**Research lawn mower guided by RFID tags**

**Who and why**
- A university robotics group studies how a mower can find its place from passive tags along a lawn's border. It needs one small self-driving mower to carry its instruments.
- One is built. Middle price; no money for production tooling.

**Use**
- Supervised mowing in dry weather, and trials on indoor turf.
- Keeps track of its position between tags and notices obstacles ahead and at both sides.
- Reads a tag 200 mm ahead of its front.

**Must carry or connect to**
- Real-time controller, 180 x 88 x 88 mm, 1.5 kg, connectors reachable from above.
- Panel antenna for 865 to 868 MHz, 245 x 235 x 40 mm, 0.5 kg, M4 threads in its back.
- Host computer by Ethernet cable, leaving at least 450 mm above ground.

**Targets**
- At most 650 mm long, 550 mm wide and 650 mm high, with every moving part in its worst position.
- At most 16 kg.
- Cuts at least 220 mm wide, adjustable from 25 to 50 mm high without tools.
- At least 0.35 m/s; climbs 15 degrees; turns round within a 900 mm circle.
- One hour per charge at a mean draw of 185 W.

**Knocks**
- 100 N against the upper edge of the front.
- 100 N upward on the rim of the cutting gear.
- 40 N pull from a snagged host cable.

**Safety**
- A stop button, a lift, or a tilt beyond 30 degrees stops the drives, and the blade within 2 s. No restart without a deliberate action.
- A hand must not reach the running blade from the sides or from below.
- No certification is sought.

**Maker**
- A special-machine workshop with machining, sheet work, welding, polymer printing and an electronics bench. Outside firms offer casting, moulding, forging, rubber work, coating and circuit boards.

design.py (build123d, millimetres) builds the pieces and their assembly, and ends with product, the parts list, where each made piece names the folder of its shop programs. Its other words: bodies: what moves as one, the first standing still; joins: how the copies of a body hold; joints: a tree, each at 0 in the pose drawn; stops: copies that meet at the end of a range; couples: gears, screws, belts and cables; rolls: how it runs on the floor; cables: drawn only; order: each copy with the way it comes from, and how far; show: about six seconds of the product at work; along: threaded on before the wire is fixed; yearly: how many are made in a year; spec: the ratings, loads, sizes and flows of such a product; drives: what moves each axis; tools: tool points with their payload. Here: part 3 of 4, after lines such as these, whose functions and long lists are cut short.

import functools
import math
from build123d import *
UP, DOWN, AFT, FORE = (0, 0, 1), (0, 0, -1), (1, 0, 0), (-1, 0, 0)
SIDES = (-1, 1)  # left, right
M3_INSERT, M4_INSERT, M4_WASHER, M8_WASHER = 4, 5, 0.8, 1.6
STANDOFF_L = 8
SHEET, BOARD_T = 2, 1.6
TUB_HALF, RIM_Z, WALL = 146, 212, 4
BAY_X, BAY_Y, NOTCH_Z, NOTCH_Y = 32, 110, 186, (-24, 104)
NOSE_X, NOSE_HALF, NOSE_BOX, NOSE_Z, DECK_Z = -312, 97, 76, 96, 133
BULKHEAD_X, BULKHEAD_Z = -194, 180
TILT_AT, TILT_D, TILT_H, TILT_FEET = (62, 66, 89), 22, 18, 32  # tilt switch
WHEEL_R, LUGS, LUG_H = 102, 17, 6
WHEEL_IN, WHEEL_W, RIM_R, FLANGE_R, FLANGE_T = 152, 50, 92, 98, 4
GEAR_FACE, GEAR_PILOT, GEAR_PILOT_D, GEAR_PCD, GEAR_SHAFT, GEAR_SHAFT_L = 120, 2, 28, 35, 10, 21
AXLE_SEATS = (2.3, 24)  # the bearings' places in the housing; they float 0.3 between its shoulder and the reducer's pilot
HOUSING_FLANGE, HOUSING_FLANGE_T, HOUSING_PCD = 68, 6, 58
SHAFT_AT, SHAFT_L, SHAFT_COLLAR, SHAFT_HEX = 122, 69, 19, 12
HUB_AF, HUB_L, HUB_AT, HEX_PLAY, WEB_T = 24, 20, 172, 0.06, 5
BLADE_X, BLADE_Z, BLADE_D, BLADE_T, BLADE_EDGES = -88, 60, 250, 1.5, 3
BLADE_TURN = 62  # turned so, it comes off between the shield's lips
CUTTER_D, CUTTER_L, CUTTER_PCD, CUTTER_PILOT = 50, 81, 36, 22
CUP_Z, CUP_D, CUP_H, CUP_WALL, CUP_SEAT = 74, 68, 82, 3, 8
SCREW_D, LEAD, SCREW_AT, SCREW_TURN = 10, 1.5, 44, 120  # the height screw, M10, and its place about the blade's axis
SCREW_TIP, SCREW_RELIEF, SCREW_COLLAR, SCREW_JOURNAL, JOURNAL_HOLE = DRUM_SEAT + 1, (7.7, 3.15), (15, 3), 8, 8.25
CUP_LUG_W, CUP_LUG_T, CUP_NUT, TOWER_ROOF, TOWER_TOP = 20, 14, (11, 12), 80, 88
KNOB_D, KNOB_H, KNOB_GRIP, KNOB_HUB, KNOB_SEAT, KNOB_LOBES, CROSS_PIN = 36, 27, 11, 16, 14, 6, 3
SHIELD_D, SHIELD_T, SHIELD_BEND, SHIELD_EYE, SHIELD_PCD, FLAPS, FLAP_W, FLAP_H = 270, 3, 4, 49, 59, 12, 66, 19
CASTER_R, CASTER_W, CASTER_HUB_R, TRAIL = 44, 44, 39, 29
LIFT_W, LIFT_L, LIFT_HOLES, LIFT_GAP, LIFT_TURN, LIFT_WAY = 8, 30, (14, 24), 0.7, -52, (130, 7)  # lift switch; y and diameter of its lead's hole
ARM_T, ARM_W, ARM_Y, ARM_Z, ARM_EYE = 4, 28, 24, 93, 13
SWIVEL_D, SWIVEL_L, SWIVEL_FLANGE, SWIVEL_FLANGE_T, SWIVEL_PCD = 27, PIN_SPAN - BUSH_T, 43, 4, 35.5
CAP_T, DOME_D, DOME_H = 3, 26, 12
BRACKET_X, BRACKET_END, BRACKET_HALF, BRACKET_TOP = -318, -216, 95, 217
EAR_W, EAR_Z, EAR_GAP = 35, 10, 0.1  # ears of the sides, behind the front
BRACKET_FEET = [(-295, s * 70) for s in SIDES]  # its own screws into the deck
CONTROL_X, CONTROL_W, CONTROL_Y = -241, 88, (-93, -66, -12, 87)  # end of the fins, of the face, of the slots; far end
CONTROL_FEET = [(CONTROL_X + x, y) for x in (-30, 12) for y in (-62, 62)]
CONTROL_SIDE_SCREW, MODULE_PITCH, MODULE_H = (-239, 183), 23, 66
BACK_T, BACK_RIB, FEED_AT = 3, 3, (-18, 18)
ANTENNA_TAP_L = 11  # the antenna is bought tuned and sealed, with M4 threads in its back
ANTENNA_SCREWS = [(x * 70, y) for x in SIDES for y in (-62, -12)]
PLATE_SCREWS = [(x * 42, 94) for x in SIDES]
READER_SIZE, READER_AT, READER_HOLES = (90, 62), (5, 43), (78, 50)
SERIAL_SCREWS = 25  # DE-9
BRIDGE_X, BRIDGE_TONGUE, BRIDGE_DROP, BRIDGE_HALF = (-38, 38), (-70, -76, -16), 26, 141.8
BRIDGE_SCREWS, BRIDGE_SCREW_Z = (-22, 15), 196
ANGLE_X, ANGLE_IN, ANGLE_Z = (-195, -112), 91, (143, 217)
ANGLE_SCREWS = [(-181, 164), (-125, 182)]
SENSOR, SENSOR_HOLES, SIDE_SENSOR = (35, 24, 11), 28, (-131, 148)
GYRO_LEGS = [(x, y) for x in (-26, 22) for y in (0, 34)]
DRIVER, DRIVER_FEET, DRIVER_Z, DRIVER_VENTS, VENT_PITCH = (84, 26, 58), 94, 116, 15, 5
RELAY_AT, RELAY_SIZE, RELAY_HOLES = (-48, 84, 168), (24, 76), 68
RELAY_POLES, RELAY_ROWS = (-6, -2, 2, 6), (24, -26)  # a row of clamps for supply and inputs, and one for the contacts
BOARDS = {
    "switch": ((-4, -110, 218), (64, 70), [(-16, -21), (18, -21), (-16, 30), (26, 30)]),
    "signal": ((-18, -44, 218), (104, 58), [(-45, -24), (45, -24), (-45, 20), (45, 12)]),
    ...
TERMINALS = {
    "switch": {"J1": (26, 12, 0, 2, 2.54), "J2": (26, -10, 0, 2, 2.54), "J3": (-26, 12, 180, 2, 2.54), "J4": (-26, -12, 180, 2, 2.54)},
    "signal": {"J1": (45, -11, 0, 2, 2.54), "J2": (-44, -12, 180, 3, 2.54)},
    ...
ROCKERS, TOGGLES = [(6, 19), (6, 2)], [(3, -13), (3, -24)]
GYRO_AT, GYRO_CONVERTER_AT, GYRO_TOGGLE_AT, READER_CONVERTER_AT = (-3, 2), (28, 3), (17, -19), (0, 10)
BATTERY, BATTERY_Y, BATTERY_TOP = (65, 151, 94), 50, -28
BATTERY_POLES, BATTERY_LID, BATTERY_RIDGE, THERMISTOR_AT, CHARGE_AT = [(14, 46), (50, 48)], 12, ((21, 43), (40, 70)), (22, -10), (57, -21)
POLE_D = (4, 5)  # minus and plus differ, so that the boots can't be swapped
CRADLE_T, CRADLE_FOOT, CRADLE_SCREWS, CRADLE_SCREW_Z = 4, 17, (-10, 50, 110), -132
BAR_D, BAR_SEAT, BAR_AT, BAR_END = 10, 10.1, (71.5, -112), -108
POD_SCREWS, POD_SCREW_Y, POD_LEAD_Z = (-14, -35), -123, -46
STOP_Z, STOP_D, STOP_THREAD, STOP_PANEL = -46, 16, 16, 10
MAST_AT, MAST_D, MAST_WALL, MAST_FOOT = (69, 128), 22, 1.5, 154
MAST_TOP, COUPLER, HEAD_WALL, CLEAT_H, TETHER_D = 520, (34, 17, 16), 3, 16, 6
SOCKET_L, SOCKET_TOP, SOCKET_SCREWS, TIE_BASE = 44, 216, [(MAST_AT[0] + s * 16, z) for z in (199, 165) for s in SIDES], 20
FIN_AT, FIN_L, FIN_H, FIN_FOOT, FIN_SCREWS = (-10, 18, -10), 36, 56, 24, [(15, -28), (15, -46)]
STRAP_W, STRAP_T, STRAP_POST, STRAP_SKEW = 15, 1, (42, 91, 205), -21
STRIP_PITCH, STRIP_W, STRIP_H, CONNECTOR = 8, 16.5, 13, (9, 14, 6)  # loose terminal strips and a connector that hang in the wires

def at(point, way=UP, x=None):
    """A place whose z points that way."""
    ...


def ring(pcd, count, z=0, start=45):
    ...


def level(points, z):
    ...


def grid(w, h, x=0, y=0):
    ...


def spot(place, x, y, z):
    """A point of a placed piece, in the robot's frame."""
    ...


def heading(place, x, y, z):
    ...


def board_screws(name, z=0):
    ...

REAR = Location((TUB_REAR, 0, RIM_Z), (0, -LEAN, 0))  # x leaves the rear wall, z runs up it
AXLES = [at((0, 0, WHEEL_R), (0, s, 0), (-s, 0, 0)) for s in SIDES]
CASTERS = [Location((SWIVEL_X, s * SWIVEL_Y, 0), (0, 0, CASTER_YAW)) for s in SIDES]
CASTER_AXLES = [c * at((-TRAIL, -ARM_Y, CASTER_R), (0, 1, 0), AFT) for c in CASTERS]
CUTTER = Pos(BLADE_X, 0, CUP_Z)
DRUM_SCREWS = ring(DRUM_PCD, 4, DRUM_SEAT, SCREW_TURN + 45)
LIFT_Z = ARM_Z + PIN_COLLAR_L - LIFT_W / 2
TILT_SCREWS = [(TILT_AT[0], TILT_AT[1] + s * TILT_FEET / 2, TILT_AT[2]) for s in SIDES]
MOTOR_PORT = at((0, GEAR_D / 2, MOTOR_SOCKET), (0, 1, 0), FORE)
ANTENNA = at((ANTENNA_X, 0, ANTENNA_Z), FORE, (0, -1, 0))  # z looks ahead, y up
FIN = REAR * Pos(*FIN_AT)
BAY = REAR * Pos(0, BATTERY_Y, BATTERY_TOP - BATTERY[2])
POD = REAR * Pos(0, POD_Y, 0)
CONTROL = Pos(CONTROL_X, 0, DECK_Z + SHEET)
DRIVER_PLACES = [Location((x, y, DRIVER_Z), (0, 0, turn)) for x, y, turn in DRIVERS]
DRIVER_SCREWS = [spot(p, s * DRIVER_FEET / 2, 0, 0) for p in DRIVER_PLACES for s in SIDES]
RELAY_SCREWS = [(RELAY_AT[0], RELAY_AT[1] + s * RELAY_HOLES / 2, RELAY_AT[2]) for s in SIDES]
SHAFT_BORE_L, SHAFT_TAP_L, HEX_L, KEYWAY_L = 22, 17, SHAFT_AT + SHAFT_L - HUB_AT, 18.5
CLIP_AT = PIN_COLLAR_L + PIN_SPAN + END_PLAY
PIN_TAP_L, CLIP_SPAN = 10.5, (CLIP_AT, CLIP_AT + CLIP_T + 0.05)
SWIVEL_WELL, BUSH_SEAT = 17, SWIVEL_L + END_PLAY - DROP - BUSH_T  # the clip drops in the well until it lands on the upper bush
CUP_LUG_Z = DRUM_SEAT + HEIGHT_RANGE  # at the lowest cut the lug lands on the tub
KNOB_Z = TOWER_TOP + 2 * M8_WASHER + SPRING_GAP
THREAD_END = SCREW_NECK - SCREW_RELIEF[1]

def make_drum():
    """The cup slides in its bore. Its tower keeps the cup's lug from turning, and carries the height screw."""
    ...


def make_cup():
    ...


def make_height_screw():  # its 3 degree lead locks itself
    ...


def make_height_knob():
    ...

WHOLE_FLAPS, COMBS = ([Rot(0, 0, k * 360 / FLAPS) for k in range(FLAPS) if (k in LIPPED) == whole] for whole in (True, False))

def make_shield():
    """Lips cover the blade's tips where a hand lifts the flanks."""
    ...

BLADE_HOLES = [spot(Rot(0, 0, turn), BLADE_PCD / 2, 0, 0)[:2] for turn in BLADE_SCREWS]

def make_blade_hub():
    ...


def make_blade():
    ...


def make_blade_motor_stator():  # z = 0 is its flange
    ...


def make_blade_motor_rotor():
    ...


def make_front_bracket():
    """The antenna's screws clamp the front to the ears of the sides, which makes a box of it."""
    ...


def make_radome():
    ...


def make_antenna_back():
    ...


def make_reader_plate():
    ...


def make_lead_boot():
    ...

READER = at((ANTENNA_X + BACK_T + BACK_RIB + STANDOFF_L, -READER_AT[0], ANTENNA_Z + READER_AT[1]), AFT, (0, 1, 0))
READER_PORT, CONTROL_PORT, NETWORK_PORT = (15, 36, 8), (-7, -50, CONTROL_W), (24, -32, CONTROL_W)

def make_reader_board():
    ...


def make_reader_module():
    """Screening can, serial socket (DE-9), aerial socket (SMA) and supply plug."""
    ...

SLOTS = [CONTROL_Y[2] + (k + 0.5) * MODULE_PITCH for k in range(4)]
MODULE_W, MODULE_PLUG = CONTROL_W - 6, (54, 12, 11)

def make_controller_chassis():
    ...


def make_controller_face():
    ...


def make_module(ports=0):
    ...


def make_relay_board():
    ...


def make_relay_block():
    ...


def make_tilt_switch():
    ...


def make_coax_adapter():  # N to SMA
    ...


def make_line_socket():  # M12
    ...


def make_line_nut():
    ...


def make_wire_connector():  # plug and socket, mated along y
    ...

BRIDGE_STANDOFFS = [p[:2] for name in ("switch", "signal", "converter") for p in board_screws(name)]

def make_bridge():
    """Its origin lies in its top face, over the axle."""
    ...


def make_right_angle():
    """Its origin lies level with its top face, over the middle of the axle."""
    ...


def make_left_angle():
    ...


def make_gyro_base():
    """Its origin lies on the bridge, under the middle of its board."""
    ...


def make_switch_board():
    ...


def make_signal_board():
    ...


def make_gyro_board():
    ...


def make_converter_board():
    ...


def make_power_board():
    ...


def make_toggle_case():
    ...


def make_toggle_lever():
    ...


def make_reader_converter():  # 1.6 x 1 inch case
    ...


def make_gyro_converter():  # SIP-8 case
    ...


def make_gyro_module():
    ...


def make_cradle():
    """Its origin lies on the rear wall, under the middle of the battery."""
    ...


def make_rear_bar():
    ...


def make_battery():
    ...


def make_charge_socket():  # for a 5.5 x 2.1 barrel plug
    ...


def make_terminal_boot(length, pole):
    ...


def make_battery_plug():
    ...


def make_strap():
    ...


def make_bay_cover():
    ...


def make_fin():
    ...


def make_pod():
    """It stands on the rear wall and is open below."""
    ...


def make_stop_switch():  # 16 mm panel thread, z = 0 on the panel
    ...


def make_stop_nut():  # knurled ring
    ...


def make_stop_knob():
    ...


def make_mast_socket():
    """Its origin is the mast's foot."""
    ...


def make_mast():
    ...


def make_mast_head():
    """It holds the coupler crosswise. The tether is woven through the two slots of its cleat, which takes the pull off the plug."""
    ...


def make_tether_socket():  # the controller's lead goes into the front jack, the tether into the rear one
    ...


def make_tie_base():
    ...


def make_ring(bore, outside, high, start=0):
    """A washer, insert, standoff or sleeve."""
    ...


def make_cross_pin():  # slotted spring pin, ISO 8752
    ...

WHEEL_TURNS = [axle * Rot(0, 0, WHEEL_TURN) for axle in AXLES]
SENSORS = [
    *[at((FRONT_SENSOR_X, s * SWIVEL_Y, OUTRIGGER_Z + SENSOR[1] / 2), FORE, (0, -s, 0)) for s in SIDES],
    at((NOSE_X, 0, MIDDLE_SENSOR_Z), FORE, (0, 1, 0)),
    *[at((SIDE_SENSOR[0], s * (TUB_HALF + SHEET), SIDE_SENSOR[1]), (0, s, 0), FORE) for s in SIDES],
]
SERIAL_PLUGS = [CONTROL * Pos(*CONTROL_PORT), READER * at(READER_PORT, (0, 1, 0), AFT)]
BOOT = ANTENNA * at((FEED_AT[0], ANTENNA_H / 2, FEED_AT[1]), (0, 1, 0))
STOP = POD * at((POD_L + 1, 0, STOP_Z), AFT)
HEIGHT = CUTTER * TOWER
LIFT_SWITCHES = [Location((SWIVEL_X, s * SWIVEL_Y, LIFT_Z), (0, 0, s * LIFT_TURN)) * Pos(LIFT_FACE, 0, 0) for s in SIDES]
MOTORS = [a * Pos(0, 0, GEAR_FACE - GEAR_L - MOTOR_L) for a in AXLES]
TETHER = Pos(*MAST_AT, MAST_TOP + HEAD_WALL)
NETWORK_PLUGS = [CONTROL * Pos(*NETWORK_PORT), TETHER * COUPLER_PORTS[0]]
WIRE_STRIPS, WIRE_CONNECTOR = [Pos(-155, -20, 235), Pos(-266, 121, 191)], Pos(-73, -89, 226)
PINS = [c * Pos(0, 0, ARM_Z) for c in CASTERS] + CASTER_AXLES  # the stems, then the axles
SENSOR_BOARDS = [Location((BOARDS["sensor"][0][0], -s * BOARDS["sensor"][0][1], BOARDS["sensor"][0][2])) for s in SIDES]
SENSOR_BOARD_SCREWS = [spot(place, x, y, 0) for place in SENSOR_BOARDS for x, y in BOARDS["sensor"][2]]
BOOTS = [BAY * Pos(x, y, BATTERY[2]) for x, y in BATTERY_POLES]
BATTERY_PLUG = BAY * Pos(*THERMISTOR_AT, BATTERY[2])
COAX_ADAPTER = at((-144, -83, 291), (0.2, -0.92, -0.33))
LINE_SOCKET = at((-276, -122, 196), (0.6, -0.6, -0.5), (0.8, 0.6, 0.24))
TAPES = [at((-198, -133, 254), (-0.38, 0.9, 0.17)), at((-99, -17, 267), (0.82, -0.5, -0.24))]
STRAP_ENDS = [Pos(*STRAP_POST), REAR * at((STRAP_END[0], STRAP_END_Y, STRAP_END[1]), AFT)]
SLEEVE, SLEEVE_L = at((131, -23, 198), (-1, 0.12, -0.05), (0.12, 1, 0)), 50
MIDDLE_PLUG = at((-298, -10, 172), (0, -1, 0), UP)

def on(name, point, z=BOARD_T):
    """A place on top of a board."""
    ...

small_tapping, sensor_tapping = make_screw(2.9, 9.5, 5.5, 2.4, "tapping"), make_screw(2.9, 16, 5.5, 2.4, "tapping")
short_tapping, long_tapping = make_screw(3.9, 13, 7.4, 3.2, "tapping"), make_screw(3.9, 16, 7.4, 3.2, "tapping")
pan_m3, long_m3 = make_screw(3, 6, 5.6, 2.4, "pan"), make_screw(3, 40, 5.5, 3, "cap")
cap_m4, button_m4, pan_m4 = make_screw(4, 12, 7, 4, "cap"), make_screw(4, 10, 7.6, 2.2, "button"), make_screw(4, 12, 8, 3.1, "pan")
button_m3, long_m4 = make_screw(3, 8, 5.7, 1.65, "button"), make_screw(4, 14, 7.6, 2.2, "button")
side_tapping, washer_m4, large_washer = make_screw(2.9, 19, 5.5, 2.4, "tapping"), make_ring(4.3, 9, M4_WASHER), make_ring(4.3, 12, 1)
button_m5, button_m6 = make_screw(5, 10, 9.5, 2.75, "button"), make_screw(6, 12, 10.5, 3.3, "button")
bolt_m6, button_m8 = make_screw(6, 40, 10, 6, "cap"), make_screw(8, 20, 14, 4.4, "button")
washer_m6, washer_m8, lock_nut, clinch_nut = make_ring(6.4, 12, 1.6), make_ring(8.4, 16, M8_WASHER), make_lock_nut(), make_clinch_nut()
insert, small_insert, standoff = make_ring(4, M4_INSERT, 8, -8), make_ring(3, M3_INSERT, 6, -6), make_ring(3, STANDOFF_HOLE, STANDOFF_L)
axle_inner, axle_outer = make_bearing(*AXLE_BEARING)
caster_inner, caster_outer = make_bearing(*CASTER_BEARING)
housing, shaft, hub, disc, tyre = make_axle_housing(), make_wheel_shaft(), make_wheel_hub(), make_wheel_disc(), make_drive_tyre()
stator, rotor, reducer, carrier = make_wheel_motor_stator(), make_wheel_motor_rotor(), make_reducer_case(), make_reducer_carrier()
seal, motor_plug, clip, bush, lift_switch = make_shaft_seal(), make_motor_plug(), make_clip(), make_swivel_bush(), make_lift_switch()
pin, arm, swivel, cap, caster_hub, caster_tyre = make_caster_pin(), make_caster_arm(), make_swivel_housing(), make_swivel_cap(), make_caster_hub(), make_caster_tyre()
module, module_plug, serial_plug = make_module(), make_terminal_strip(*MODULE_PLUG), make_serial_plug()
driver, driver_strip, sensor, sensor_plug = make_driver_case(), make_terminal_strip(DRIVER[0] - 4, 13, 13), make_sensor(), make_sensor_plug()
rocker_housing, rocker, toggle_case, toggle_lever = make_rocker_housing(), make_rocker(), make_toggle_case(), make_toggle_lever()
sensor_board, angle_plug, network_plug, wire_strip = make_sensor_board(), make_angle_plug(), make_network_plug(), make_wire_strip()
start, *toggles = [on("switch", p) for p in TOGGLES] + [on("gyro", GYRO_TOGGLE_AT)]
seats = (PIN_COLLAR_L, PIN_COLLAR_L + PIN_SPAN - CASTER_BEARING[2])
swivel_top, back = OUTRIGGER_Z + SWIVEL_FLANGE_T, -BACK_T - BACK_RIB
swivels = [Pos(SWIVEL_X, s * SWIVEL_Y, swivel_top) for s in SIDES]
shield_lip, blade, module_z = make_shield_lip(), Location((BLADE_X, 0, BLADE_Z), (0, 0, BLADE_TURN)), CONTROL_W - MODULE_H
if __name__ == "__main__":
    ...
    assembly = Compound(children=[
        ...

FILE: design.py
        *[a * Pos(0, 0, GEAR_FACE + z) * axle_outer for a in AXLES for z in AXLE_SEATS],  # Axle bearing outer
        *[a * Pos(0, 0, GEAR_FACE + z) * axle_inner for a in AXLES for z in AXLE_SEATS],  # Axle bearing inner
        *[m * stator for m in MOTORS],  # Wheel motor stator
        *[m * rotor for m in MOTORS],  # Wheel motor rotor
        *[m * MOTOR_PORT * motor_plug for m in MOTORS],  # Motor plug
        *[a * Pos(0, 0, GEAR_FACE) * reducer for a in AXLES],  # Reducer case
        *[w * Pos(0, 0, GEAR_FACE) * carrier for w in WHEEL_TURNS],  # Reducer carrier
        *[a * Pos(*p) * long_m3 for a in AXLES for p in ring(GEAR_PCD, 4, TUB_HALF + HOUSING_FLANGE_T, 0)],  # Reducer screw
        *[w * Pos(0, 0, SHAFT_AT) * shaft for w in WHEEL_TURNS],  # Wheel shaft
        *[w * Pos(0, 0, HUB_AT) * hub for w in WHEEL_TURNS],  # Wheel hub
        *[w * Pos(0, 0, WHEEL_IN) * disc for w in WHEEL_TURNS],  # Wheel disc
        *[a * Pos(0, 0, WHEEL_IN + FLANGE_T) * Rot(0, 0, 360 / LUGS * 3 / 4) * tyre for a in AXLES],  # Drive tyre
        *[w * Pos(0, 0, HUB_AT + HUB_L + WEB_T) * washer_m8 for w in WHEEL_TURNS],  # Wheel washer
        *[w * Pos(0, 0, HUB_AT + HUB_L + WEB_T + M8_WASHER) * button_m8 for w in WHEEL_TURNS],  # Wheel screw
        *[p * Pos(0, 0, -SWIVEL_L) * swivel for p in swivels],  # Swivel housing
        *[p * Pos(0, 0, -SWIVEL_L) * seat * bush for p in swivels for seat in (at((0, 0, 0), DOWN), Pos(0, 0, BUSH_SEAT))],  # Swivel bush
        *[p * cap for p in swivels],  # Swivel cap
        *[p * Pos(*q) * sensor_tapping for p in swivels for q in ring(SWIVEL_PCD, 3, CAP_T, 60)],  # Swivel screw
        *[c * arm for c in CASTERS],  # Caster arm
        *[p * pin for p in PINS],  # Caster pin
        *[p * at((0, 0, -ARM_T), DOWN) * button_m6 for p in PINS],  # Caster screw
        *[p * Pos(0, 0, z) * caster_inner for p in CASTER_AXLES for z in seats],  # Caster bearing inner
        *[p * Pos(0, 0, z) * caster_outer for p in CASTER_AXLES for z in seats],  # Caster bearing outer
        *[p * Pos(0, 0, CLIP_AT) * clip for p in PINS],  # Caster clip
        *[p * Pos(0, 0, ARM_Y - CASTER_W / 2) * caster_hub for p in CASTER_AXLES],  # Caster hub
        *[p * Pos(0, 0, ARM_Y - CASTER_W / 2) * caster_tyre for p in CASTER_AXLES],  # Caster tyre
        *[p * lift_switch for p in LIFT_SWITCHES],  # Lift switch
        *[p * at((x, 0, -LIFT_W / 2), DOWN) * sensor_tapping for p in LIFT_SWITCHES for x in LIFT_HOLES],  # Lift switch screw
        Pos(*TILT_AT) * make_tilt_switch(),  # Tilt switch-1
        *[Pos(x, y, z + 2) * small_tapping for x, y, z in TILT_SCREWS],  # Tilt switch screw
        CUTTER * make_drum(),  # Drum-1
        *[CUTTER * Pos(x, y, z + 4) * long_tapping for x, y, z in DRUM_SCREWS],  # Drum screw
        HEIGHT * make_height_screw(),  # Height screw-1
        HEIGHT * Pos(0, 0, CUP_LUG_Z + CUP_LUG_T) * make_ring(SCREW_D, *CUP_NUT, -CUP_NUT[1]),  # Height nut-1
        *[HEIGHT * Pos(0, 0, z) * washer_m8 for z in (TOWER_TOP, KNOB_Z - M8_WASHER)],  # Knob washer
        HEIGHT * Pos(0, 0, TOWER_TOP + M8_WASHER) * make_ring(8.4, 16, 0.5),  # Wave washer-1
        HEIGHT * Pos(0, 0, KNOB_Z) * make_height_knob(),  # Height knob-1
        HEIGHT * at((KNOB_HUB / 2, 0, KNOB_Z + KNOB_SEAT / 2), AFT, (0, 1, 0)) * make_cross_pin(),  # Cross pin-1
        CUTTER * make_cup(),  # Cup-1
        CUTTER * Pos(0, 0, CUP_SEAT) * make_blade_motor_stator(),  # Blade motor stator-1
        CUTTER * Location((0, 0, CUP_SEAT), (0, 0, BLADE_TURN)) * make_blade_motor_rotor(),  # Blade motor rotor-1
        *[CUTTER * at(p, DOWN) * washer_m4 for p in ring(CUTTER_PCD, 4, CUP_SEAT - 4)],  # Blade motor washer
        *[CUTTER * at(p, DOWN) * cap_m4 for p in ring(CUTTER_PCD, 4, CUP_SEAT - 4 - M4_WASHER)],  # Blade motor screw
        CUTTER * make_shield(),  # Shield-1
        *[CUTTER * flap * Location((0, 0, -FLAP_H - SHIELD_T), (0, 0, 180 / FLAPS)) * shield_lip for flap in WHOLE_FLAPS[::2]],  # Shield lip
        *[CUTTER * at(p, DOWN) * long_tapping for p in ring(SHIELD_PCD, 4, -SHIELD_T, 0)],  # Shield screw
        blade * make_blade_hub(),  # Blade hub-1
        blade * Pos(0, 0, -1) * large_washer,  # Spindle washer-1
        blade * at((0, 0, -1), DOWN) * button_m4,  # Spindle screw-1
        blade * make_blade(),  # Blade-1
        *[blade * at(p, DOWN) * button_m5 for p in level(BLADE_HOLES, 0)],  # Blade screw
        Pos(BRACKET_X, 0, DECK_Z) * make_front_bracket(),  # Front bracket-1
        *[Pos(x, y, DECK_Z + SHEET) * short_tapping for x, y in BRACKET_FEET],  # Deck screw
        ANTENNA * make_radome(),  # Radome-1
        ANTENNA * make_antenna_back(),  # Antenna back-1
        *[ANTENNA * at((x, y, back - 2 * SHEET - EAR_GAP), DOWN) * long_m4 for x, y in ANTENNA_SCREWS],  # Antenna screw
        *[ANTENNA * at((x, y, back - SHEET), DOWN) * pan_m4 for x, y in PLATE_SCREWS],  # Plate screw
        BOOT * make_lead_boot(),  # Lead boot-1
        ANTENNA * Pos(0, 0, back - SHEET) * make_reader_plate(),  # Reader plate-1
        *[READER * Pos(x, y, -STANDOFF_L) * standoff for x, y in grid(*READER_HOLES)],  # Reader standoff
        READER * make_reader_board(),  # Reader board-1
        READER * make_reader_module(),  # Reader module-1
        *[READER * Pos(x, y, BOARD_T) * pan_m3 for x, y in grid(*READER_HOLES)],  # Reader screw
        CONTROL * make_controller_chassis(),  # Controller chassis-1
        CONTROL * make_controller_face(),  # Controller face-1
        *[CONTROL * Pos(0, y, module_z) * module for y in SLOTS[:3]],  # Signal module
        CONTROL * Pos(0, SLOTS[3], module_z) * make_module(4),  # Serial module-1
        *[CONTROL * Pos(4, y, CONTROL_W - 1.5) * module_plug for y in SLOTS[:3]],  # Module terminal
        *[at((x, y, DECK_Z - WALL), DOWN) * washer_m4 for x, y in CONTROL_FEET],  # Controller washer
        *[at((x, y, DECK_Z - WALL - M4_WASHER), DOWN) * cap_m4 for x, y in CONTROL_FEET],  # Controller screw
        at((CONTROL_SIDE_SCREW[0], -BRACKET_HALF, CONTROL_SIDE_SCREW[1]), (0, -1, 0)) * button_m4,  # Bracket screw-1
        *[p * serial_plug for p in SERIAL_PLUGS],  # Serial plug
        *[p * network_plug for p in NETWORK_PLUGS],  # Network plug
        *[p * driver for p in DRIVER_PLACES],  # Motor driver
        *[p * Pos(0, 0, DRIVER[2]) * driver_strip for p in DRIVER_PLACES],  # Driver terminal
        *[Pos(x, y, z + 3) * short_tapping for x, y, z in DRIVER_SCREWS],  # Driver screw
        Pos(*RELAY_AT) * make_relay_board(),  # Relay board-1
        Pos(*RELAY_AT) * Pos(0, 0, BOARD_T) * make_relay_block(),  # Relay block-1
        *[Pos(x, y, z + BOARD_T) * small_tapping for x, y, z in RELAY_SCREWS],  # Relay screw
        on("power", (0, 0), 0) * make_power_board(),  # Power board-1
        *[Pos(*p) * small_tapping for p in board_screws("power", BOARD_T)],  # Power board screw
        Pos(0, 0, RIM_Z) * make_bridge(),  # Bridge-1
        *[at((x, s * (BRIDGE_HALF - SHEET), BRIDGE_SCREW_Z), (0, -s, 0)) * clinch_nut for s in SIDES for x in BRIDGE_SCREWS],  # Bridge nut
        *[at((x, s * TUB_HALF, BRIDGE_SCREW_Z), (0, s, 0)) * button_m4 for s in SIDES for x in BRIDGE_SCREWS],  # Bridge screw
        *[Pos(x, y, RIM_Z - SHEET) * standoff for x, y in BRIDGE_STANDOFFS],  # Bridge standoff
        on("switch", (0, 0), 0) * make_switch_board(),  # Switch board-1
        on("signal", (0, 0), 0) * make_signal_board(),  # Signal board-1
        on("converter", (0, 0), 0) * make_converter_board(),  # Converter board-1
        *[Pos(x, y, RIM_Z - SHEET + STANDOFF_L + BOARD_T) * pan_m3 for x, y in BRIDGE_STANDOFFS],  # Board screw

        on("gyro", (0, 0), RIM_Z - BOARDS["gyro"][0][2]) * make_gyro_base(),  # Gyro base-1
        *[at((x, y, RIM_Z - SHEET), DOWN) * small_tapping for x, y in GYRO_LEGS],  # Gyro base screw
        on("gyro", (0, 0), 0) * make_gyro_board(),  # Gyro board-1
        *[Pos(*p) * small_tapping for p in board_screws("gyro", BOARD_T)],  # Gyro board screw
        *[on("switch", p) * rocker_housing for p in ROCKERS],  # Rocker switch
        *[on("switch", p) * rocker for p in ROCKERS],  # Rocker
        *[p * toggle_case for p in toggles],  # Toggle switch
        *[p * toggle_lever for p in toggles],  # Toggle lever
        start * make_toggle_case(),  # Start switch-1
        start * make_toggle_lever(),  # Start lever-1
        on("gyro", GYRO_AT) * make_gyro_module(),  # Gyro module-1
        on("gyro", GYRO_CONVERTER_AT) * make_gyro_converter(),  # Gyro converter-1
        on("converter", READER_CONVERTER_AT) * make_reader_converter(),  # Reader converter-1
        Pos(0, 0, ANGLE_Z[1]) * make_left_angle(),  # Left angle-1
        Pos(0, 0, ANGLE_Z[1]) * make_right_angle(),  # Right angle-1
        *[at((x, s * (TUB_HALF + SHEET), z), (0, s, 0)) * short_tapping for s in SIDES for x, z in ANGLE_SCREWS],  # Angle screw
        *[Pos(x, y, z - STANDOFF_L) * standoff for x, y, z in SENSOR_BOARD_SCREWS],  # Angle standoff
        *[p * sensor_board for p in SENSOR_BOARDS],  # Sensor board
        *[Pos(x, y, z + BOARD_T) * pan_m3 for x, y, z in SENSOR_BOARD_SCREWS],  # Sensor board screw
        *[p * sensor for p in SENSORS],  # Obstacle sensor
        *[p * at((SENSOR[0] / 2, 0, SENSOR[2] / 2), AFT) * sensor_plug for p in SENSORS],  # Sensor plug
        *[p * Pos(s * SENSOR_HOLES / 2, 0, SENSOR[2] - 2.5) * sensor_tapping for p in SENSORS[:3] for s in SIDES],  # Sensor screw
        *[p * Pos(s * SENSOR_HOLES / 2, 0, SENSOR[2] - 2.5) * side_tapping for p in SENSORS[3:] for s in SIDES],  # Side sensor screw
        BAY * make_cradle(),  # Cradle-1
        *[REAR * at((CRADLE_T, y, CRADLE_SCREW_Z), AFT) * long_tapping for y in CRADLE_SCREWS],  # Cradle screw
        REAR * at((BAR_AT[0], BAR_END, BAR_AT[1]), (0, 1, 0)) * make_rear_bar(),  # Rear bar-1
        BAY * make_battery(),  # Battery-1
        BOOTS[0] * make_terminal_boot(14, POLE_D[0]),  # Minus boot-1
        BOOTS[1] * make_terminal_boot(24, POLE_D[1]),  # Plus boot-1
        BATTERY_PLUG * make_battery_plug(),  # Battery plug-1
        BAY * Pos(*CHARGE_AT, BATTERY[2]) * make_charge_socket(),  # Charge socket-1
        Location() * make_strap(),  # Strap-1
        *[p * insert for p in STRAP_ENDS],  # Strap insert
        *[p * Pos(0, 0, STRAP_T) * large_washer for p in STRAP_ENDS],  # Strap washer
        *[p * Pos(0, 0, STRAP_T + 1) * button_m4 for p in STRAP_ENDS],  # Strap screw
        SLEEVE * make_ring(5.4, 6.4, SLEEVE_L),  # Lead sleeve-1
        Pos(0, 0, RIM_Z) * make_bay_cover(),  # Bay cover-1
        FIN * make_fin(),  # Fin-1
        *[FIN * at((0, y, z), FORE) * small_insert for y, z in FIN_SCREWS],  # Fin insert
        *[FIN * at((-SHEET, y, z), FORE) * button_m3 for y, z in FIN_SCREWS],  # Fin screw
        POD * make_pod(),  # Pod-1
        *[REAR * at((-WALL, POD_SCREW_Y, z), FORE) * long_tapping for z in POD_SCREWS],  # Pod screw
        STOP * make_stop_switch(),  # Stop switch-1
        STOP * at((0, 0, -STOP_PANEL), DOWN) * make_stop_nut(),  # Stop ring-1
        STOP * make_stop_knob(),  # Stop knob-1
        Pos(*MAST_AT, MAST_FOOT) * make_mast_socket(),  # Mast socket-1
        *[at((x, BAY_Y, z), (0, -1, 0)) * long_tapping for x, z in SOCKET_SCREWS],  # Socket screw
        Pos(*MAST_AT, MAST_FOOT) * make_mast(),  # Mast-1
        Pos(*MAST_AT, MAST_TOP) * make_mast_head(),  # Mast head-1
        TETHER * make_tether_socket(),  # Tether socket-1
        at((MAST_AT[0], BAY_Y, SOCKET_SCREWS[0][1] - 3), (0, -1, 0), AFT) * make_tie_base(),  # Tie base-1
        *[p * make_ring(12.5, 14, 19) for p in TAPES],  # Coil tape
        COAX_ADAPTER * make_coax_adapter(),  # Coax adapter-1
        LINE_SOCKET * make_line_socket(),  # Line socket-1
        LINE_SOCKET * Pos(0, 0, 32) * make_line_nut(),  # Line nut-1
        *[p * angle_plug for p in (LINE_SOCKET * Pos(0, 0, 45), MIDDLE_PLUG)],  # Angle plug
        *[p * wire_strip for p in WIRE_STRIPS],  # Terminal strip
        WIRE_CONNECTOR * make_wire_connector(),  # Wire connector-1
    ])


# ---- The product


def some(name, *numbers):
    return [f"{name}-{k}" for k in numbers]


def every(name, count, first=1):
    return some(name, *range(first, first + count))


def made(name, material, finish, *threads):
    entry = {"folder": name.lower().replace(" ", "_"), "material": material, "finish": finish}
    return {name: entry | ({"threads": list(threads)} if threads else {})}


def unit(name, material, finish, grams, *threads):
    return {"bought": name, "material": material, "finish": finish, "grams": grams} | ({"threads": list(threads)} if threads else {})


def standard(name, *uses):
    """Socket screws are taken zinc plated."""
    return {use: {"bought": name} | ({"finish": "zinc steel"} if name[:7] in ("ISO4762", "ISO7380") else {}) for use in uses}


def threaded(d, pitch, start, way, length, male=False):
    return {"male": male, "d": d, "pitch": pitch, "from": list(start), "to": [a + b * length for a, b in zip(start, way)]}


BLACK, WHITE, BARE, TAN = "#17181a plastic", "#eef0ea plastic", "aluminium", "#b39c68 plastic"
GEARMOTOR = "brushless planetary gear motor 42 mm, 24 V 25 W 1.6 A, reducer 100:1, 40 rpm, 4 N m, Hall sensors, keyed shaft, 8-pole socket"
SPINDLE = "brushless motor 50 x 81, 24 V 110 W 5.5 A, 3500 rpm, 0.3 N m, Hall sensors, keyed shaft"
CONTROLLER = "real-time controller, 4 slots, 9 to 35 V 12 W, with analog input, analog output, digital input and RS232 modules"
DRIVE_UNIT = ("brushless motor driver, four-quadrant, 18 to 36 V, 8 A, 15 A peak, brakes at its current limit while its run input is open; "
              "adjustable limits, set to 1.6 A lasting and 3.2 A peak for traction, 5.5 A and 11 A for mowing")
PACK = "lithium-ion battery 25.2 V 7.5 Ah 20 A, 7 cells in series, with protection, thermistor and charge socket"
PANEL = "UHF RFID panel antenna 245 x 235 x 40, 865 to 868 MHz, circularly polarised, 7 dBic, 50 ohm, with its lead"
TAG_READER = "UHF RFID reader module on its carrier, 5 V 4 W, 500 mW, RS232"
OBSTACLE = "infrared obstacle sensor 35 x 24 x 11, 10 to 30 V 0.5 W, M8 plug"
STOP_UNIT, RELAYS = "latching stop push switch 16 mm, 1 NC, 3 A", "relay module, 2 channels, 24 V, inputs active high, 10 A"
ROCKER_UNIT, TOGGLE_UNIT = "rocker switch 21 x 15, 1-pole, 6 A, solder pins", "toggle switch M6, on-on, SPDT, 3 A, solder pins"
START_UNIT = "toggle switch M6, on-(on), spring return, SPDT, 3 A, solder pins"
AXLE_UNIT, CASTER_UNIT = "sealed ball bearing 6803-2RS C3, 17 x 26 x 5", "sealed ball bearing 608-2RS, 8 x 22 x 7"
LINE_PLUG = "M12 straight cable socket, 4 poles"

PIECES = {
    **made("Left tub", "PA12", BLACK), **made("Right tub", "PA12", BLACK), **made("Nose", "PA12", BLACK),
    **made("Left outrigger", "PA12", BLACK), **made("Right outrigger", "PA12", BLACK),
    **made("Axle housing", "aluminium 6061-T6", BARE),
    **made("Wheel shaft", "stainless steel 303", "stainless steel", threaded(8, 1.25, (0, 0, SHAFT_L), DOWN, SHAFT_TAP_L)),
    **made("Wheel hub", "aluminium 6061-T6", BARE), **made("Wheel disc", "acetal (POM)", BLACK), **made("Drive tyre", "TPU", "#555c63 rubber"),
    **made("Swivel housing", "acetal (POM)", BLACK), **made("Swivel cap", "PA12", BLACK), **made("Caster arm", "mild steel S235", "zinc steel"),
    **made("Caster pin", "stainless steel 303", "stainless steel", threaded(6, 1, (0, 0, 0), UP, PIN_TAP_L)),
    **made("Caster hub", "acetal (POM)", BLACK), **made("Caster tyre", "TPU", "#555c63 rubber"),
    **made("Drum", "PA12", BLACK), **made("Cup", "PA12", BLACK), **made("Shield", "aluminium 5052-H32", "black anodised aluminium"),
    **made("Height screw", "stainless steel 303", "stainless steel", threaded(SCREW_D, LEAD, (0, 0, SCREW_TIP), UP, THREAD_END - SCREW_TIP, True)),
    **made("Height knob", "PA12", BLACK), **standard("INSERT M10x12", "Height nut"), **standard("DIN137 M8", "Wave washer"),
    **made("Shield lip", "aluminium 5052-H32", "black anodised aluminium"), **made("Blade hub", "aluminium 6061-T6", BARE), **made("Blade", "stainless spring steel 301", "stainless steel"),
    **made("Front bracket", "aluminium 5052-H32", "#7d868a aluminium"), **made("Reader plate", "aluminium 5052-H32", BARE),
    **made("Bridge", "aluminium 5052-H32", BARE), **made("Left angle", "aluminium 5052-H32", BARE), **made("Right angle", "aluminium 5052-H32", BARE),
    **made("Gyro base", "PA12", "#f0522e plastic"), **made("Switch board", "FR4", TAN), **made("Signal board", "FR4", TAN), **made("Gyro board", "FR4", TAN),
    **made("Converter board", "FR4", TAN), **made("Sensor board", "FR4", TAN), **made("Power board", "FR4", "#1f7a55 plastic"),
    **made("Cradle", "PA12", BLACK), **made("Rear bar", "stainless steel 304", "stainless steel"), **made("Bay cover", "fabric", "#2b2e33 fabric"),
    **made("Fin", "aluminium 5052-H32", BARE), **made("Pod", "PA12", "#24272b plastic"),
    **made("Mast socket", "PA12", "#ddd3bd plastic"), **made("Mast", "aluminium 6063-T6", BARE), **made("Mast head", "PA12", BLACK),
    **standard("TAPPING 3.9x16", "Nose screw", "Drum screw", "Cradle screw", "Pod screw", "Socket screw", "Shield screw"),
    **standard("TAPPING 3.9x13", "Lap screw", "Deck screw", "Driver screw", "Angle screw"),
    **standard("TAPPING 2.9x16", "Swivel screw", "Sensor screw", "Lift switch screw"), **standard("TAPPING 2.9x19", "Side sensor screw"),
    **standard("TAPPING 2.9x9.5", "Tilt switch screw", "Relay screw", "Power board screw", "Gyro base screw", "Gyro board screw"),
    **standard("ISO4762 M4x12", "Flange screw", "Blade motor screw", "Controller screw"),
    **standard("ISO7380 M4x10", "Spindle screw", "Bracket screw", "Bridge screw", "Strap screw"),
    **standard("ISO7380 M4x14", "Antenna screw"), **standard("ISO7380 M3x8", "Fin screw"), **standard("ISO7089 M4", "Blade motor washer", "Controller washer"),
    **standard("ISO7045 M3x6", "Reader screw", "Board screw", "Sensor board screw"),
    **standard("STANDOFF M3x8", "Reader standoff", "Bridge standoff", "Angle standoff"),
    **standard("CLINCH M4", "Bridge nut"),
    **standard("ISO4762 M6x40", "Outrigger bolt"), **standard("ISO7089 M6", "Outrigger washer"), **standard("ISO7040 M6", "Outrigger nut"),
    **standard("INSERT M4x8", "Flange insert", "Strap insert"), **standard("INSERT M3x6", "Fin insert"),
    **standard("ISO4762 M3x40", "Reducer screw"),
    **standard("ISO7089 M8", "Wheel washer", "Knob washer"), **standard("ISO7380 M8x20", "Wheel screw"),
    **standard("ISO7380 M6x12", "Caster screw"), **standard("DIN6799 6", "Caster clip"), **standard("ISO7380 M5x10", "Blade screw"),
    **standard("ISO7045 M4x12", "Plate screw"),
    "Cross pin": unit("slotted spring pin ISO 8752 3 x 16, heavy duty, 6.32 kN", "spring steel", "oiled spring steel", 0.53),
    "Lead sleeve": unit("insulating sleeve 5.4 x 0.5, cut to length", "PVC", "#9fb0b4 plastic", 0.6),
    "Axle bearing outer": unit(AXLE_UNIT, "steel", "bright steel", 5), "Axle bearing inner": unit(AXLE_UNIT, "steel", "bright steel", 3.5),
    "Caster bearing outer": unit(CASTER_UNIT, "steel", "bright steel", 8), "Caster bearing inner": unit(CASTER_UNIT, "steel", "bright steel", 4),
    "Coil tape": unit("insulating tape 19 wide, wound round the serial cable's coil", "PVC", "black plastic", 1),
    **{name: unit("large washer ISO 7093 M4", "stainless steel", "stainless steel", 0.8) for name in ("Spindle washer", "Strap washer")},
    "Shaft seal": unit("rotary shaft seal 15 x 24 x 7, type A, nbr", "rubber", "black rubber", 4),
    "Wheel motor stator": unit(GEARMOTOR, "steel", "zinc steel", 280),
    "Wheel motor rotor": unit(GEARMOTOR, "steel", "bright steel", 80),
    "Reducer case": unit(GEARMOTOR, "steel", "blackened steel", 220, *[threaded(3, 0.5, p, DOWN, 10) for p in ring(GEAR_PCD, 4, start=0)]),
    "Reducer carrier": unit(GEARMOTOR, "steel", "bright steel", 170),
    "Blade motor stator": unit(SPINDLE, "aluminium", BARE, 480, *[threaded(4, 0.7, p, UP, 10) for p in ring(CUTTER_PCD, 4)]),
    "Blade motor rotor": unit(SPINDLE, "steel", "bright steel", 200, threaded(4, 0.7, (0, 0, BLADE_Z + 0.5 - CUP_Z - CUP_SEAT), UP, 12)),
    "Motor plug": unit("latching cable plug, 8 poles, 3 mm pitch, 5 A", "PA6", "black plastic", 3),
    "Swivel bush": unit("flanged plain bush 8 x 10 x 7.5, flange 15, plastic", "filled pa6 with solid lubricant", "dark grey plastic", 0.45),
    "Lift switch": unit("inductive proximity switch 8 x 8 x 30, range 2 mm, PNP NO, 10 to 30 V, 200 mA", "zinc", "nickel plated", 12),
    "Tilt switch": unit("damped tilt switch, opens at 25 degrees in any direction, 1 NC, 30 V 0.5 A", "PBT", "black plastic", 14),
    "Radome": unit(PANEL, "ASA", WHITE, 220),
    "Antenna back": unit(PANEL, "ASA", WHITE, 250, *[threaded(4, 0.7, (x, y, -BACK_T - BACK_RIB), UP, ANTENNA_TAP_L) for x, y in ANTENNA_SCREWS + PLATE_SCREWS]),
    "Lead boot": unit(PANEL, "rubber", "black rubber", 1),
    "Reader board": unit(TAG_READER, "FR4", "#2f8a5c plastic", 20),
    "Reader module": unit(TAG_READER, "steel", "tin", 45, *[threaded(3, 0.5, (READER_PORT[0] + s * SERIAL_SCREWS / 2, *READER_PORT[1:]), (0, -1, 0), 7) for s in SIDES]),
    "Controller chassis": unit(CONTROLLER, "aluminium", "#4b6479 paint", 750, *[threaded(4, 0.7, (x - CONTROL_X, y, 0), UP, 9) for x, y in CONTROL_FEET],
                               threaded(4, 0.7, (CONTROL_SIDE_SCREW[0] - CONTROL_X, CONTROL_Y[0], CONTROL_SIDE_SCREW[1] - DECK_Z - SHEET), (0, 1, 0), 10)),
    "Controller face": unit(CONTROLLER, "aluminium", "#b4bec4 paint", 120, *[threaded(3, 0.5, (CONTROL_PORT[0] + s * SERIAL_SCREWS / 2, *CONTROL_PORT[1:]), DOWN, 7) for s in SIDES]),
    "Signal module": unit(CONTROLLER, "aluminium", "#c3cbd0 paint", 135),
    "Serial module": unit(CONTROLLER, "aluminium", "#c3cbd0 paint", 150),
    "Module terminal": unit(CONTROLLER, "PA6", "black plastic", 14),
    "Serial plug": unit("DE-9 serial plug with hood and thumb screws", "ABS", "#b7c2c9 plastic", 22, *[threaded(3, 0.5, (s * SERIAL_SCREWS / 2, 0, 0), DOWN, 5, True) for s in SIDES]),
    "Network plug": unit("RJ45 plug with boot", "PC", "#9fb2c2 plastic", 4),
    "Motor driver": unit(DRIVE_UNIT, "aluminium", "#41566b paint", 150),
    "Driver terminal": unit(DRIVE_UNIT, "PA6", "#3aa873 plastic", 22),
    "Relay board": unit(RELAYS, "FR4", "#1f6a4a plastic", 8), "Relay block": unit(RELAYS, "PBT", "#2f74c8 plastic", 24),
    "Rocker switch": unit(ROCKER_UNIT, "PA6", "black plastic", 3), "Rocker": unit(ROCKER_UNIT, "PC", "#e8506e plastic", 1),
    "Toggle switch": unit(TOGGLE_UNIT, "bakelite", "#3f6f9f plastic", 2), "Toggle lever": unit(TOGGLE_UNIT, "brass", "chrome", 2.4),
    "Start switch": unit(START_UNIT, "bakelite", "#3f6f9f plastic", 2), "Start lever": unit(START_UNIT, "brass", "chrome", 2.4),
    "Gyro module": unit("gyro module, three single-axis gyros, 5 V 0.15 W, analog", "FR4", "#2c6a5c plastic", 5),
    "Gyro converter": unit("DC-DC converter SIP-8, 9 to 36 V in, 5 V 1 W", "PBT", "black plastic", 5),
    "Reader converter": unit("DC-DC converter 1.6 x 1 inch, 9 to 36 V in, 5 V 15 W", "copper", "#d6306a paint", 27),
    "Obstacle sensor": unit(OBSTACLE, "ABS", "#f57c45 plastic", 14), "Sensor plug": unit(OBSTACLE, "brass", "nickel plated", 4),
    "Battery": unit(PACK, "ABS", "#1b1c1f plastic", 1350), "Minus boot": unit(PACK, "PVC", "#2f6fc4 plastic", 2),
    "Plus boot": unit(PACK, "PVC", "#e8384f plastic", 2), "Charge socket": unit(PACK, "PA6", WHITE, 2),
    "Battery plug": unit("latching cable plug, 2 poles, for the thermistor", "PA6", "#e6ebee plastic", 3),
    "Strap": unit("polyester webbing 15 x 1, cut to length", "fabric", "#2b2e33 fabric", 3),
    "Stop switch": unit(STOP_UNIT, "PA6", "black plastic", 12, threaded(STOP_D, 1, (0, 0, 0), DOWN, STOP_THREAD, True)),
    "Stop ring": unit("knurled panel ring M16 x 1", "PA6", "black plastic", 1, threaded(STOP_D, 1, (0, 0, 0), UP, 4)), "Stop knob": unit(STOP_UNIT, "PA6", "#24272b plastic", 6),
    "Tie base": unit("self-adhesive cable tie base 20 x 20", "PA6", "#aebdc2 plastic", 1),
    "Tether socket": unit("RJ45 in-line coupler, two jacks", "PA6", "#9fb2c2 plastic", 10),
    "Coax adapter": unit("coaxial plug and adapter, N to SMA, 50 ohm", "brass", "nickel plated", 45),
    "Line socket": unit(LINE_PLUG, "TPU", "black plastic", 8), "Line nut": unit(LINE_PLUG, "brass", "nickel plated", 7),
    "Angle plug": unit("M12 angled cable plug, 4 poles", "TPU", "#f57c45 plastic", 9),
    "Terminal strip": unit("screw terminal strip, 3 poles, 2.5 mm2, 24 A", "PA6", "#dbe4ee plastic", 7),
    "Wire connector": unit("in-line wire connector, 2 poles, 3 A", "PA6", "#efeccb plastic", 1),
}

# ---- Cables

RED, DARK, BLUE, PALE, PINK, TEAL, VIOLET, YELLOW, GREY, IVORY = (
    f"{colour} rubber" for colour in ("#d8324a", "#17181a", "#3b82d6", "#eef0f2", "#e58a96", "#58c4b4", "#8f84cf", "#e0c452", "#8c9ca8", "#c9d4c8"))


def cable(d, finish, start, *way, body="chassis"):
    """start and the last of way are (point, the direction out of the terminal); it runs smoothly through the points between."""
    *between, (end, out) = way
    points = [Vector(p) for p in (start[0], *between, end)]
    ahead = [((b - a).normalized() + (c - b).normalized()) for a, b, c in zip(points, points[1:], points[2:])]
    directions = [Vector(start[1]), *ahead, -Vector(out)]
    through = [["chassis", [round(v, 2) for v in p], [round(v, 3) for v in t.normalized()]] for p, t in zip(points, directions)]
    through[0][0] = body
    return {"d": d, "finish": finish, "through": through}


def loom(d, finishes, starts, *way, apart=(0, 0, 1)):
    """Single wires side by side."""
    *between, ends = way
    steps = [Vector(apart).normalized() * (k - (len(finishes) - 1) / 2) * 1.3 * d for k in range(len(finishes))]
    return [cable(d, f, a, *[Vector(p) + step for p in between], b) for f, a, b, step in zip(finishes, starts, ends, steps)]


def port(place, x, y, z, way=UP):
    return spot(place, x, y, z), heading(place, *way)


def clamps(name, ref, *poles, place=None):
    """The mouths of a board's screw terminal."""
    x, y, facing, count, pitch = TERMINALS[name][ref]
    terminal = (place or on(name, (0, 0), 0)) * Pos(x, y, BOARD_T) * Rot(0, 0, facing)
    return [port(terminal, 1.5, (k - (count + 1) / 2) * pitch, 3, AFT) for k in poles]


def driver_clamps(number, *poles):
    return [port(DRIVER_PLACES[number], (k - 8) * 5.08, 1.5, DRIVER[2] + 12) for k in poles]


def module_clamps(slot, *poles):
    return [port(CONTROL, 4 + (k - 5.5) * 5.08, SLOTS[slot] + 1.5, CONTROL_W + MODULE_PLUG[2] - 2.5) for k in poles]


def sensor_clamps(side, ref, *poles):
    return clamps("sensor", ref, *poles, place=SENSOR_BOARDS[side])


def strip_clamps(number, side, *poles):
    return [port(WIRE_STRIPS[number], side * STRIP_W / 2, (k - 2) * STRIP_PITCH, 3.5, (side, 0, 0)) for k in poles]


def mirrored(points, s):
    return [(x, s * y, z) for x, y, z in points]


SENSOR_LEADS = [port(p, SENSOR[0] / 2 + 12, 0, SENSOR[2] / 2, AFT) for p in SENSORS]
MOTOR_LEADS = [[port(m * MOTOR_PORT, x, 0, 8) for x in (3, -3)] for m in MOTORS]
LIFT_LEADS = [[port(p, LIFT_L, 0, 0, AFT), *mirrored([(BULKHEAD_X + 1, LIFT_WAY[0] + 1, LIFT_Z), (-180, 122, 109), (-171, 104, 122), (-152, 88, 128), (-128, 76, 130)], s)]
              for p, s in zip(LIFT_SWITCHES, SIDES)]
CONNECTOR_LEADS = [[port(WIRE_CONNECTOR, x, s * CONNECTOR[1] / 2, 0, (0, s, 0)) for x in (2, -2)] for s in SIDES]
CUTTER_LEADS = [port(CUTTER, -18, y, CUP_SEAT + CUTTER_L) for y in (-4, 4)]
(BLADE_INPUT, RELAY_MINUS, RELAY_PLUS, WHEEL_INPUT), RELAY_CONTACTS = ([port(Pos(*RELAY_AT), x, y, BOARD_T + 9) for x in RELAY_POLES] for y in RELAY_ROWS)
SUPPLY_CLAMPS = [port(CONTROL, x, -29, CONTROL_W + 7) for x in (-32, -24)]
THERMISTOR_LEADS = [port(BATTERY_PLUG, x, -9, 4, (0, -1, 0)) for x in (-3, 3)]
SPARE_TURNS = [(-292 - 0.7 * k, 66 + 20 * math.cos(k * math.pi / 2), 218 - 13 * math.sin(k * math.pi / 2)) for k in range(15)]
IN_SLEEVE = [[spot(SLEEVE, x, 0, z) for z in (-3, 3, SLEEVE_L - 3, SLEEVE_L)] for x in (-1.3, 1.3)]
READER_SUPPLY = [port(READER, 42, y, 6, AFT) for y in (-7, -3)]

# Rails: battery 25.2 V (21 to 29.4), 20 A, with its own protection, to the power board's J1. It is charged in place, through its own socket.
#   Drives, 25 V, 8.7 A, 17 A for the second in which they start: fuse F1 (15 A), relay K1 (30 A, 30 V DC) and J2, with two poles and 1.5 mm2 wires for each driver.
#     Each driver's limits are set to its own motor before that is connected; after one second at the peak it falls back to the lasting limit.
#   Logic, 25 V, 1.3 A: fuse F2 (3 A), J3, to the switch board; its first rocker feeds controller, converters, signal board, sensor boards and the stop loop.
#   Reader, 5 V, 0.8 A: converter board. Gyro, 5 V, 30 mA: its own toggle and converter.
# Stop loop, 25 V, 70 mA: second rocker, spring-return start toggle (bridged by K2's holding contact), stop switch, tilt switch, and the two lift switches side by side,
#   so that one caster may hang over a hollow. Its end feeds K2's coil, the relay module and, divided by 5.5, an analog input. K2 also needs the fourth analog output, which the
#   controller's watchdog sets to 0 V. Whatever opens the loop drops K2, and nothing runs again until the start toggle is pressed.
# A stop opens the drivers' run inputs, and they brake: the blade's 7.8e-4 kg m2 stand after 0.5 s at 0.6 N m. A second later K1 takes them off the battery and lays
#   them on the resistor that also precharges them at a start. An analog input watches that rail, so that a welded K1 is found before the next start.
# Drivers' poles: 1 and 2 supply, 3 to 5 phases, 6 to 10 Hall sensors, 11 and 12 speed, 13 ground, 14 run, 15 pulses.
# Each motor has a three-phase cable and a Hall cable to its driver. The analog output module sets the three speeds, and the digital input module counts the drivers'
#   pulses. The relay module ties the run inputs to ground: the wheels' whenever it is fed, the blade's only with the second toggle on, so that this brakes the blade too.
# The five obstacle sensors reach the digital input module through the two sensor boards. Gyro rates go to the analog input module, as do battery
#   voltage and thermistor by way of the signal board. The reader has the serial cable, and the antenna the two coaxial leads.
# Channels in use: all 8 digital inputs, 7 of the 8 analog inputs, all 4 analog outputs.
# A sheathed cable ends on one of its poles, and its cores aren't fanned out to the others
CABLES = [
    cable(5.5, DARK, port(BOOT, 0, 0, 11), (-330, 14, 367),
          (-291, 9, 374), (-251, 7, 370), (-212, 4, 360), (-176, -12, 340), (-156, -40, 316), port(COAX_ADAPTER, 0, 0, 0, DOWN)),
    cable(2.8, "#e3cfc6 rubber", port(COAX_ADAPTER, 0, 0, 40), (-136, -143, 272), (-147, -178, 268), (-173, -209, 266), (-206, -222, 262), (-241, -216, 258),
          (-276, -190, 256), (-298, -149, 256), (-304, -111, 257), port(READER, -52, -2, 6, FORE)),
    cable(5.5, IVORY, port(SERIAL_PLUGS[1], 0, 0, 46), (-283, 23, 376), (-237, 28, 378), (-196, 19, 356), (-160, 1, 328), (-121, -12, 290), (-96, -18, 269), (-78, -29, 264), (-54, -51, 261),
          (-39, -89, 254), (-50, -131, 250), (-81, -164, 248), (-119, -179, 248), (-154, -174, 248), (-184, -156, 250), (-199, -135, 252), (-207, -114, 255), (-212, -85, 258),
          (-197, -47, 258), (-165, -18, 258), (-122, -9, 260), (-97, -19, 263), (-79, -30, 258), (-61, -54, 256), (-47, -91, 254), (-57, -128, 250), (-86, -157, 248), (-120, -172, 248),
          (-152, -167, 249), (-180, -152, 254), (-195, -133, 256), (-203, -112, 261), (-220, -84, 290), (-241, -58, 295), port(SERIAL_PLUGS[0], 0, 0, 46)),
    cable(6, GREY, port(NETWORK_PLUGS[0], 0, 0, 22), (-202, -30, 320), (-185, -23, 395), (-169, -20, 440), (-145, -25, 467), (-111, -42, 481),
          (-78, -64, 490), (-40, -72, 505), (-12, -30, 528), (-16, 70, 536), (0, 120, 532), port(NETWORK_PLUGS[1], 0, 0, 22)),
    # battery, stop switch and supplies
    cable(2.6, RED, port(BOOTS[1], 0, -12, 3.5, (0, -1, 0)), (150, 50, 199), (151, 10, 201), (148, -17, 200), *IN_SLEEVE[0], *clamps("power", "J1", 1)),
    cable(2.6, BLUE, port(BOOTS[0], 0, -12, 3.5, (0, -1, 0)), (113, 62, 191), (114, 28, 192), (134, 6, 197), (144, -12, 199), *IN_SLEEVE[1], *clamps("power", "J1", 2)),
    cable(4, DARK, port(STOP, 0, 0, -32, DOWN), spot(POD, 14, 0, POD_LEAD_Z), spot(POD, -14, 0, POD_LEAD_Z), (76, -131, 175), (75, -128, 196), (79, -112, 203), *clamps("power", "J4", 1)),
    *loom(2.6, (RED, DARK), clamps("power", "J2", 6, 3), (-25, -62, 198), (-70, -82, 206), (-102, -87, 213), driver_clamps(0, 1, 2), apart=(0, 1, 0)),
    *loom(2.6, (RED, DARK), clamps("power", "J2", 5, 2), (-25, -50, 194), (-80, -60, 203), (-132, -58, 211), (-153, -36, 207), driver_clamps(2, 1, 2), apart=(0, 1, 0)),
    *loom(2.6, (RED, DARK), clamps("power", "J2", 4, 1), (-14, -26, 198), (-20, 8, 200), (-35, 52, 203), (-66, 91, 207), driver_clamps(1, 1, 2), apart=(1, 1, 0)),
    *loom(1.6, (RED, YELLOW), clamps("power", "J3", 1, 2), (64, -88, 199), (62, -97, 215), (42, -98, 223), clamps("switch", "J1", 1, 2), apart=(0, 1, 0)),
    *loom(1.6, (RED, VIOLET), clamps("power", "J5", 1, 2), (62, -98, 199), (60, -112, 216), (42, -120, 223), clamps("switch", "J2", 1, 2), apart=(0, 1, 0)),
    *loom(1.6, (RED, DARK), sensor_clamps(0, "J2", 1, 2), (-106, -124, 223), (-103, -124, 206), (-114, -120, 192), (-138, -113, 185), (-166, -110, 179), (-185, -126, 178), (-200, -129, 178),
          (-226, -120, 192), (-254, -92, 224), (-274, -60, 240), (-273, -37, 246), SUPPLY_CLAMPS),
    *loom(1.4, (RED, DARK), clamps("switch", "J3", 1, 2), (-46, -92, 228), (-42, -76, 240), (5, -72, 238), (44, -68, 233), (44, -57, 224), clamps("signal", "J1", 1, 2)),
    *loom(1.4, (RED, DARK), clamps("signal", "J1", 1, 2), (44, -50, 227), (52, -28, 238), (50, -8, 241), clamps("gyro", "J2", 1, 2)),
    *loom(1.4, (TEAL, DARK), clamps("gyro", "J1", 1, 2), (27, 58, 244), (4, 90, 246), (-56, 103, 245), (-100, 117, 232), sensor_clamps(1, "J2", 1, 2), apart=(1, 1, 0)),
    *loom(1.4, (RED, DARK), clamps("switch", "J3", 1, 2), (-55, -101, 222), (-90, -118, 226), sensor_clamps(0, "J2", 1, 2), apart=(0, 1, 0)),
    cable(1.4, RED, *clamps("gyro", "J1", 1), (22, 52, 241), (-28, 60, 238), (-42, 110, 232), (-28, 156, 228), (-6, 160, 225), *clamps("converter", "J1", 1)),
    cable(1.4, DARK, *clamps("gyro", "J1", 2), (33, 70, 238), (34, 105, 232), (28, 152, 227), (6, 160, 224), *clamps("converter", "J1", 2)),
    cable(1.4, RED, *clamps("converter", "J2", 1), (-6, 60, 226), (-40, 56, 228), (-110, 70, 237), (-200, 92, 243), (-268, 88, 240), *SPARE_TURNS, READER_SUPPLY[0]),
    cable(1.4, DARK, *clamps("converter", "J2", 2), (-6, 60, 228), (-40, 56, 230), (-110, 70, 239), (-200, 92, 245), (-268, 88, 252), (-300, 66, 258), READER_SUPPLY[1]),
    *loom(1.4, (YELLOW, RED), THERMISTOR_LEADS, (134, 14, 212), (150, -2, 217), (126, -10, 213), (102, -20, 204), (60, -14, 205), (0, -10, 202), (-50, -4, 203), (-79, -20, 213),
          (-83, -48, 222), clamps("signal", "J2", 3, 2)),
    # stop loop and run inputs
    cable(3, DARK, *LIFT_LEADS[0], (-50, -78, 136), (-20, -88, 160), (-12, -96, 185), *clamps("power", "J6", 5)),
    cable(3, DARK, *LIFT_LEADS[1], (-60, 66, 132), (-33, 56, 133), (-26, 0, 132), (-20, -60, 140), (-16, -80, 165), (-10, -86, 186), *clamps("power", "J6", 1)),
    cable(3, DARK, port(Pos(*TILT_AT), 0, 0, TILT_H), (52, 54, 132), (20, 0, 140), (12, -60, 146), (-8, -98, 160), (-10, -104, 185), *clamps("power", "J6", 8)),
    *loom(1.4, (RED, DARK), clamps("power", "J7", 5, 3), (-8, -72, 197), (-28, -40, 204), (-42, 20, 205), (-45, 70, 197), (-47, 98, 196), (RELAY_PLUS, RELAY_MINUS), apart=(-1, 0, 0)),
    cable(1.4, RED, RELAY_PLUS, (-48, 112, 190), (-44, 118, 196), (-40, 112, 190), WHEEL_INPUT),
    *loom(1.4, (DARK, VIOLET), clamps("switch", "J4", 1, 2), (-56, -120, 224), CONNECTOR_LEADS[0], apart=(0, -1, 0)),
    *loom(1.4, (DARK, VIOLET), CONNECTOR_LEADS[1], (-76, -54, 236), (-76, -15, 234), (-64, 60, 216), (-54, 100, 202), (RELAY_MINUS, BLADE_INPUT), apart=(-1, 0, 0)),
    *loom(1.4, (DARK, BLUE), RELAY_CONTACTS[:2], (-60, 64, 194), (-100, 80, 196), (-140, 68, 204), (-154, 48, 204), driver_clamps(2, 13, 14)),
    *loom(1.4, (DARK, VIOLET), RELAY_CONTACTS[2:], (-54, 72, 197), (-96, 86, 200), (-128, 94, 204), driver_clamps(1, 13, 14)),
    cable(1.4, VIOLET, RELAY_CONTACTS[3], (-38, 48, 196), (-50, -20, 198), (-48, -70, 205), (-47, -92, 202), *driver_clamps(0, 14)),
    *loom(1.4, (PINK, PALE, YELLOW), clamps("power", "J7", 1, 2, 4), (-20, -76, 193), (-58, -86, 212), (-110, -66, 226), (-176, -44, 232), (-214, -6, 258), (-236, 12, 260),
          module_clamps(1, 4) + module_clamps(0, 4) + module_clamps(1, 5), apart=(0, -1, 0)),
    # motors
    cable(5, DARK, MOTOR_LEADS[0][0], (-10, -20, 152), (-34, -44, 176), (-66, -68, 195), (-93, -86, 204), *driver_clamps(0, 4)),
    cable(3.5, GREY, MOTOR_LEADS[0][1], (-2, -23, 150), (-28, -50, 172), (-58, -75, 194), (-75, -92, 200), *driver_clamps(0, 8)),
    cable(5, DARK, MOTOR_LEADS[1][0], (-6, 20, 152), (-36, 38, 184), (-60, 68, 208), (-80, 93, 210), *driver_clamps(1, 4)),
    cable(3.5, GREY, MOTOR_LEADS[1][1], (-12, 15, 148), (-44, 32, 180), (-70, 72, 202), (-100, 95, 206), *driver_clamps(1, 8)),
    cable(5, DARK, CUTTER_LEADS[0], (-104, -16, 200), (-96, -48, 226), (-124, -54, 236), (-152, -22, 220), *driver_clamps(2, 4), body="cup"),
    cable(3.5, DARK, CUTTER_LEADS[1], (-108, -1, 205), (-130, -6, 230), (-154, 4, 210), *driver_clamps(2, 8), body="cup"),
    # signals
    *loom(1.4, (BLUE, VIOLET, PALE), module_clamps(0, 1, 2, 3), (-240, -4, 254), (-200, -14, 250), (-160, -50, 226), (-104, -80, 215), (-63, -93, 206), driver_clamps(0, 11, 12, 13), apart=(1, 1, 0)),
    *loom(1.4, (PINK, VIOLET, BLUE), module_clamps(0, 8, 9, 10), (-208, 6, 247), (-180, 22, 234), (-160, 30, 208), driver_clamps(2, 11, 12, 13), apart=(0, 1, 0)),
    *loom(1.8, (PALE, PALE, PALE), module_clamps(0, 5, 6, 7), (-220, 12, 252), (-188, 45, 246), (-160, 74, 238), (-134, 80, 214), (-127, 96, 202), driver_clamps(1, 13, 12, 11), apart=(1, -1, 0)),
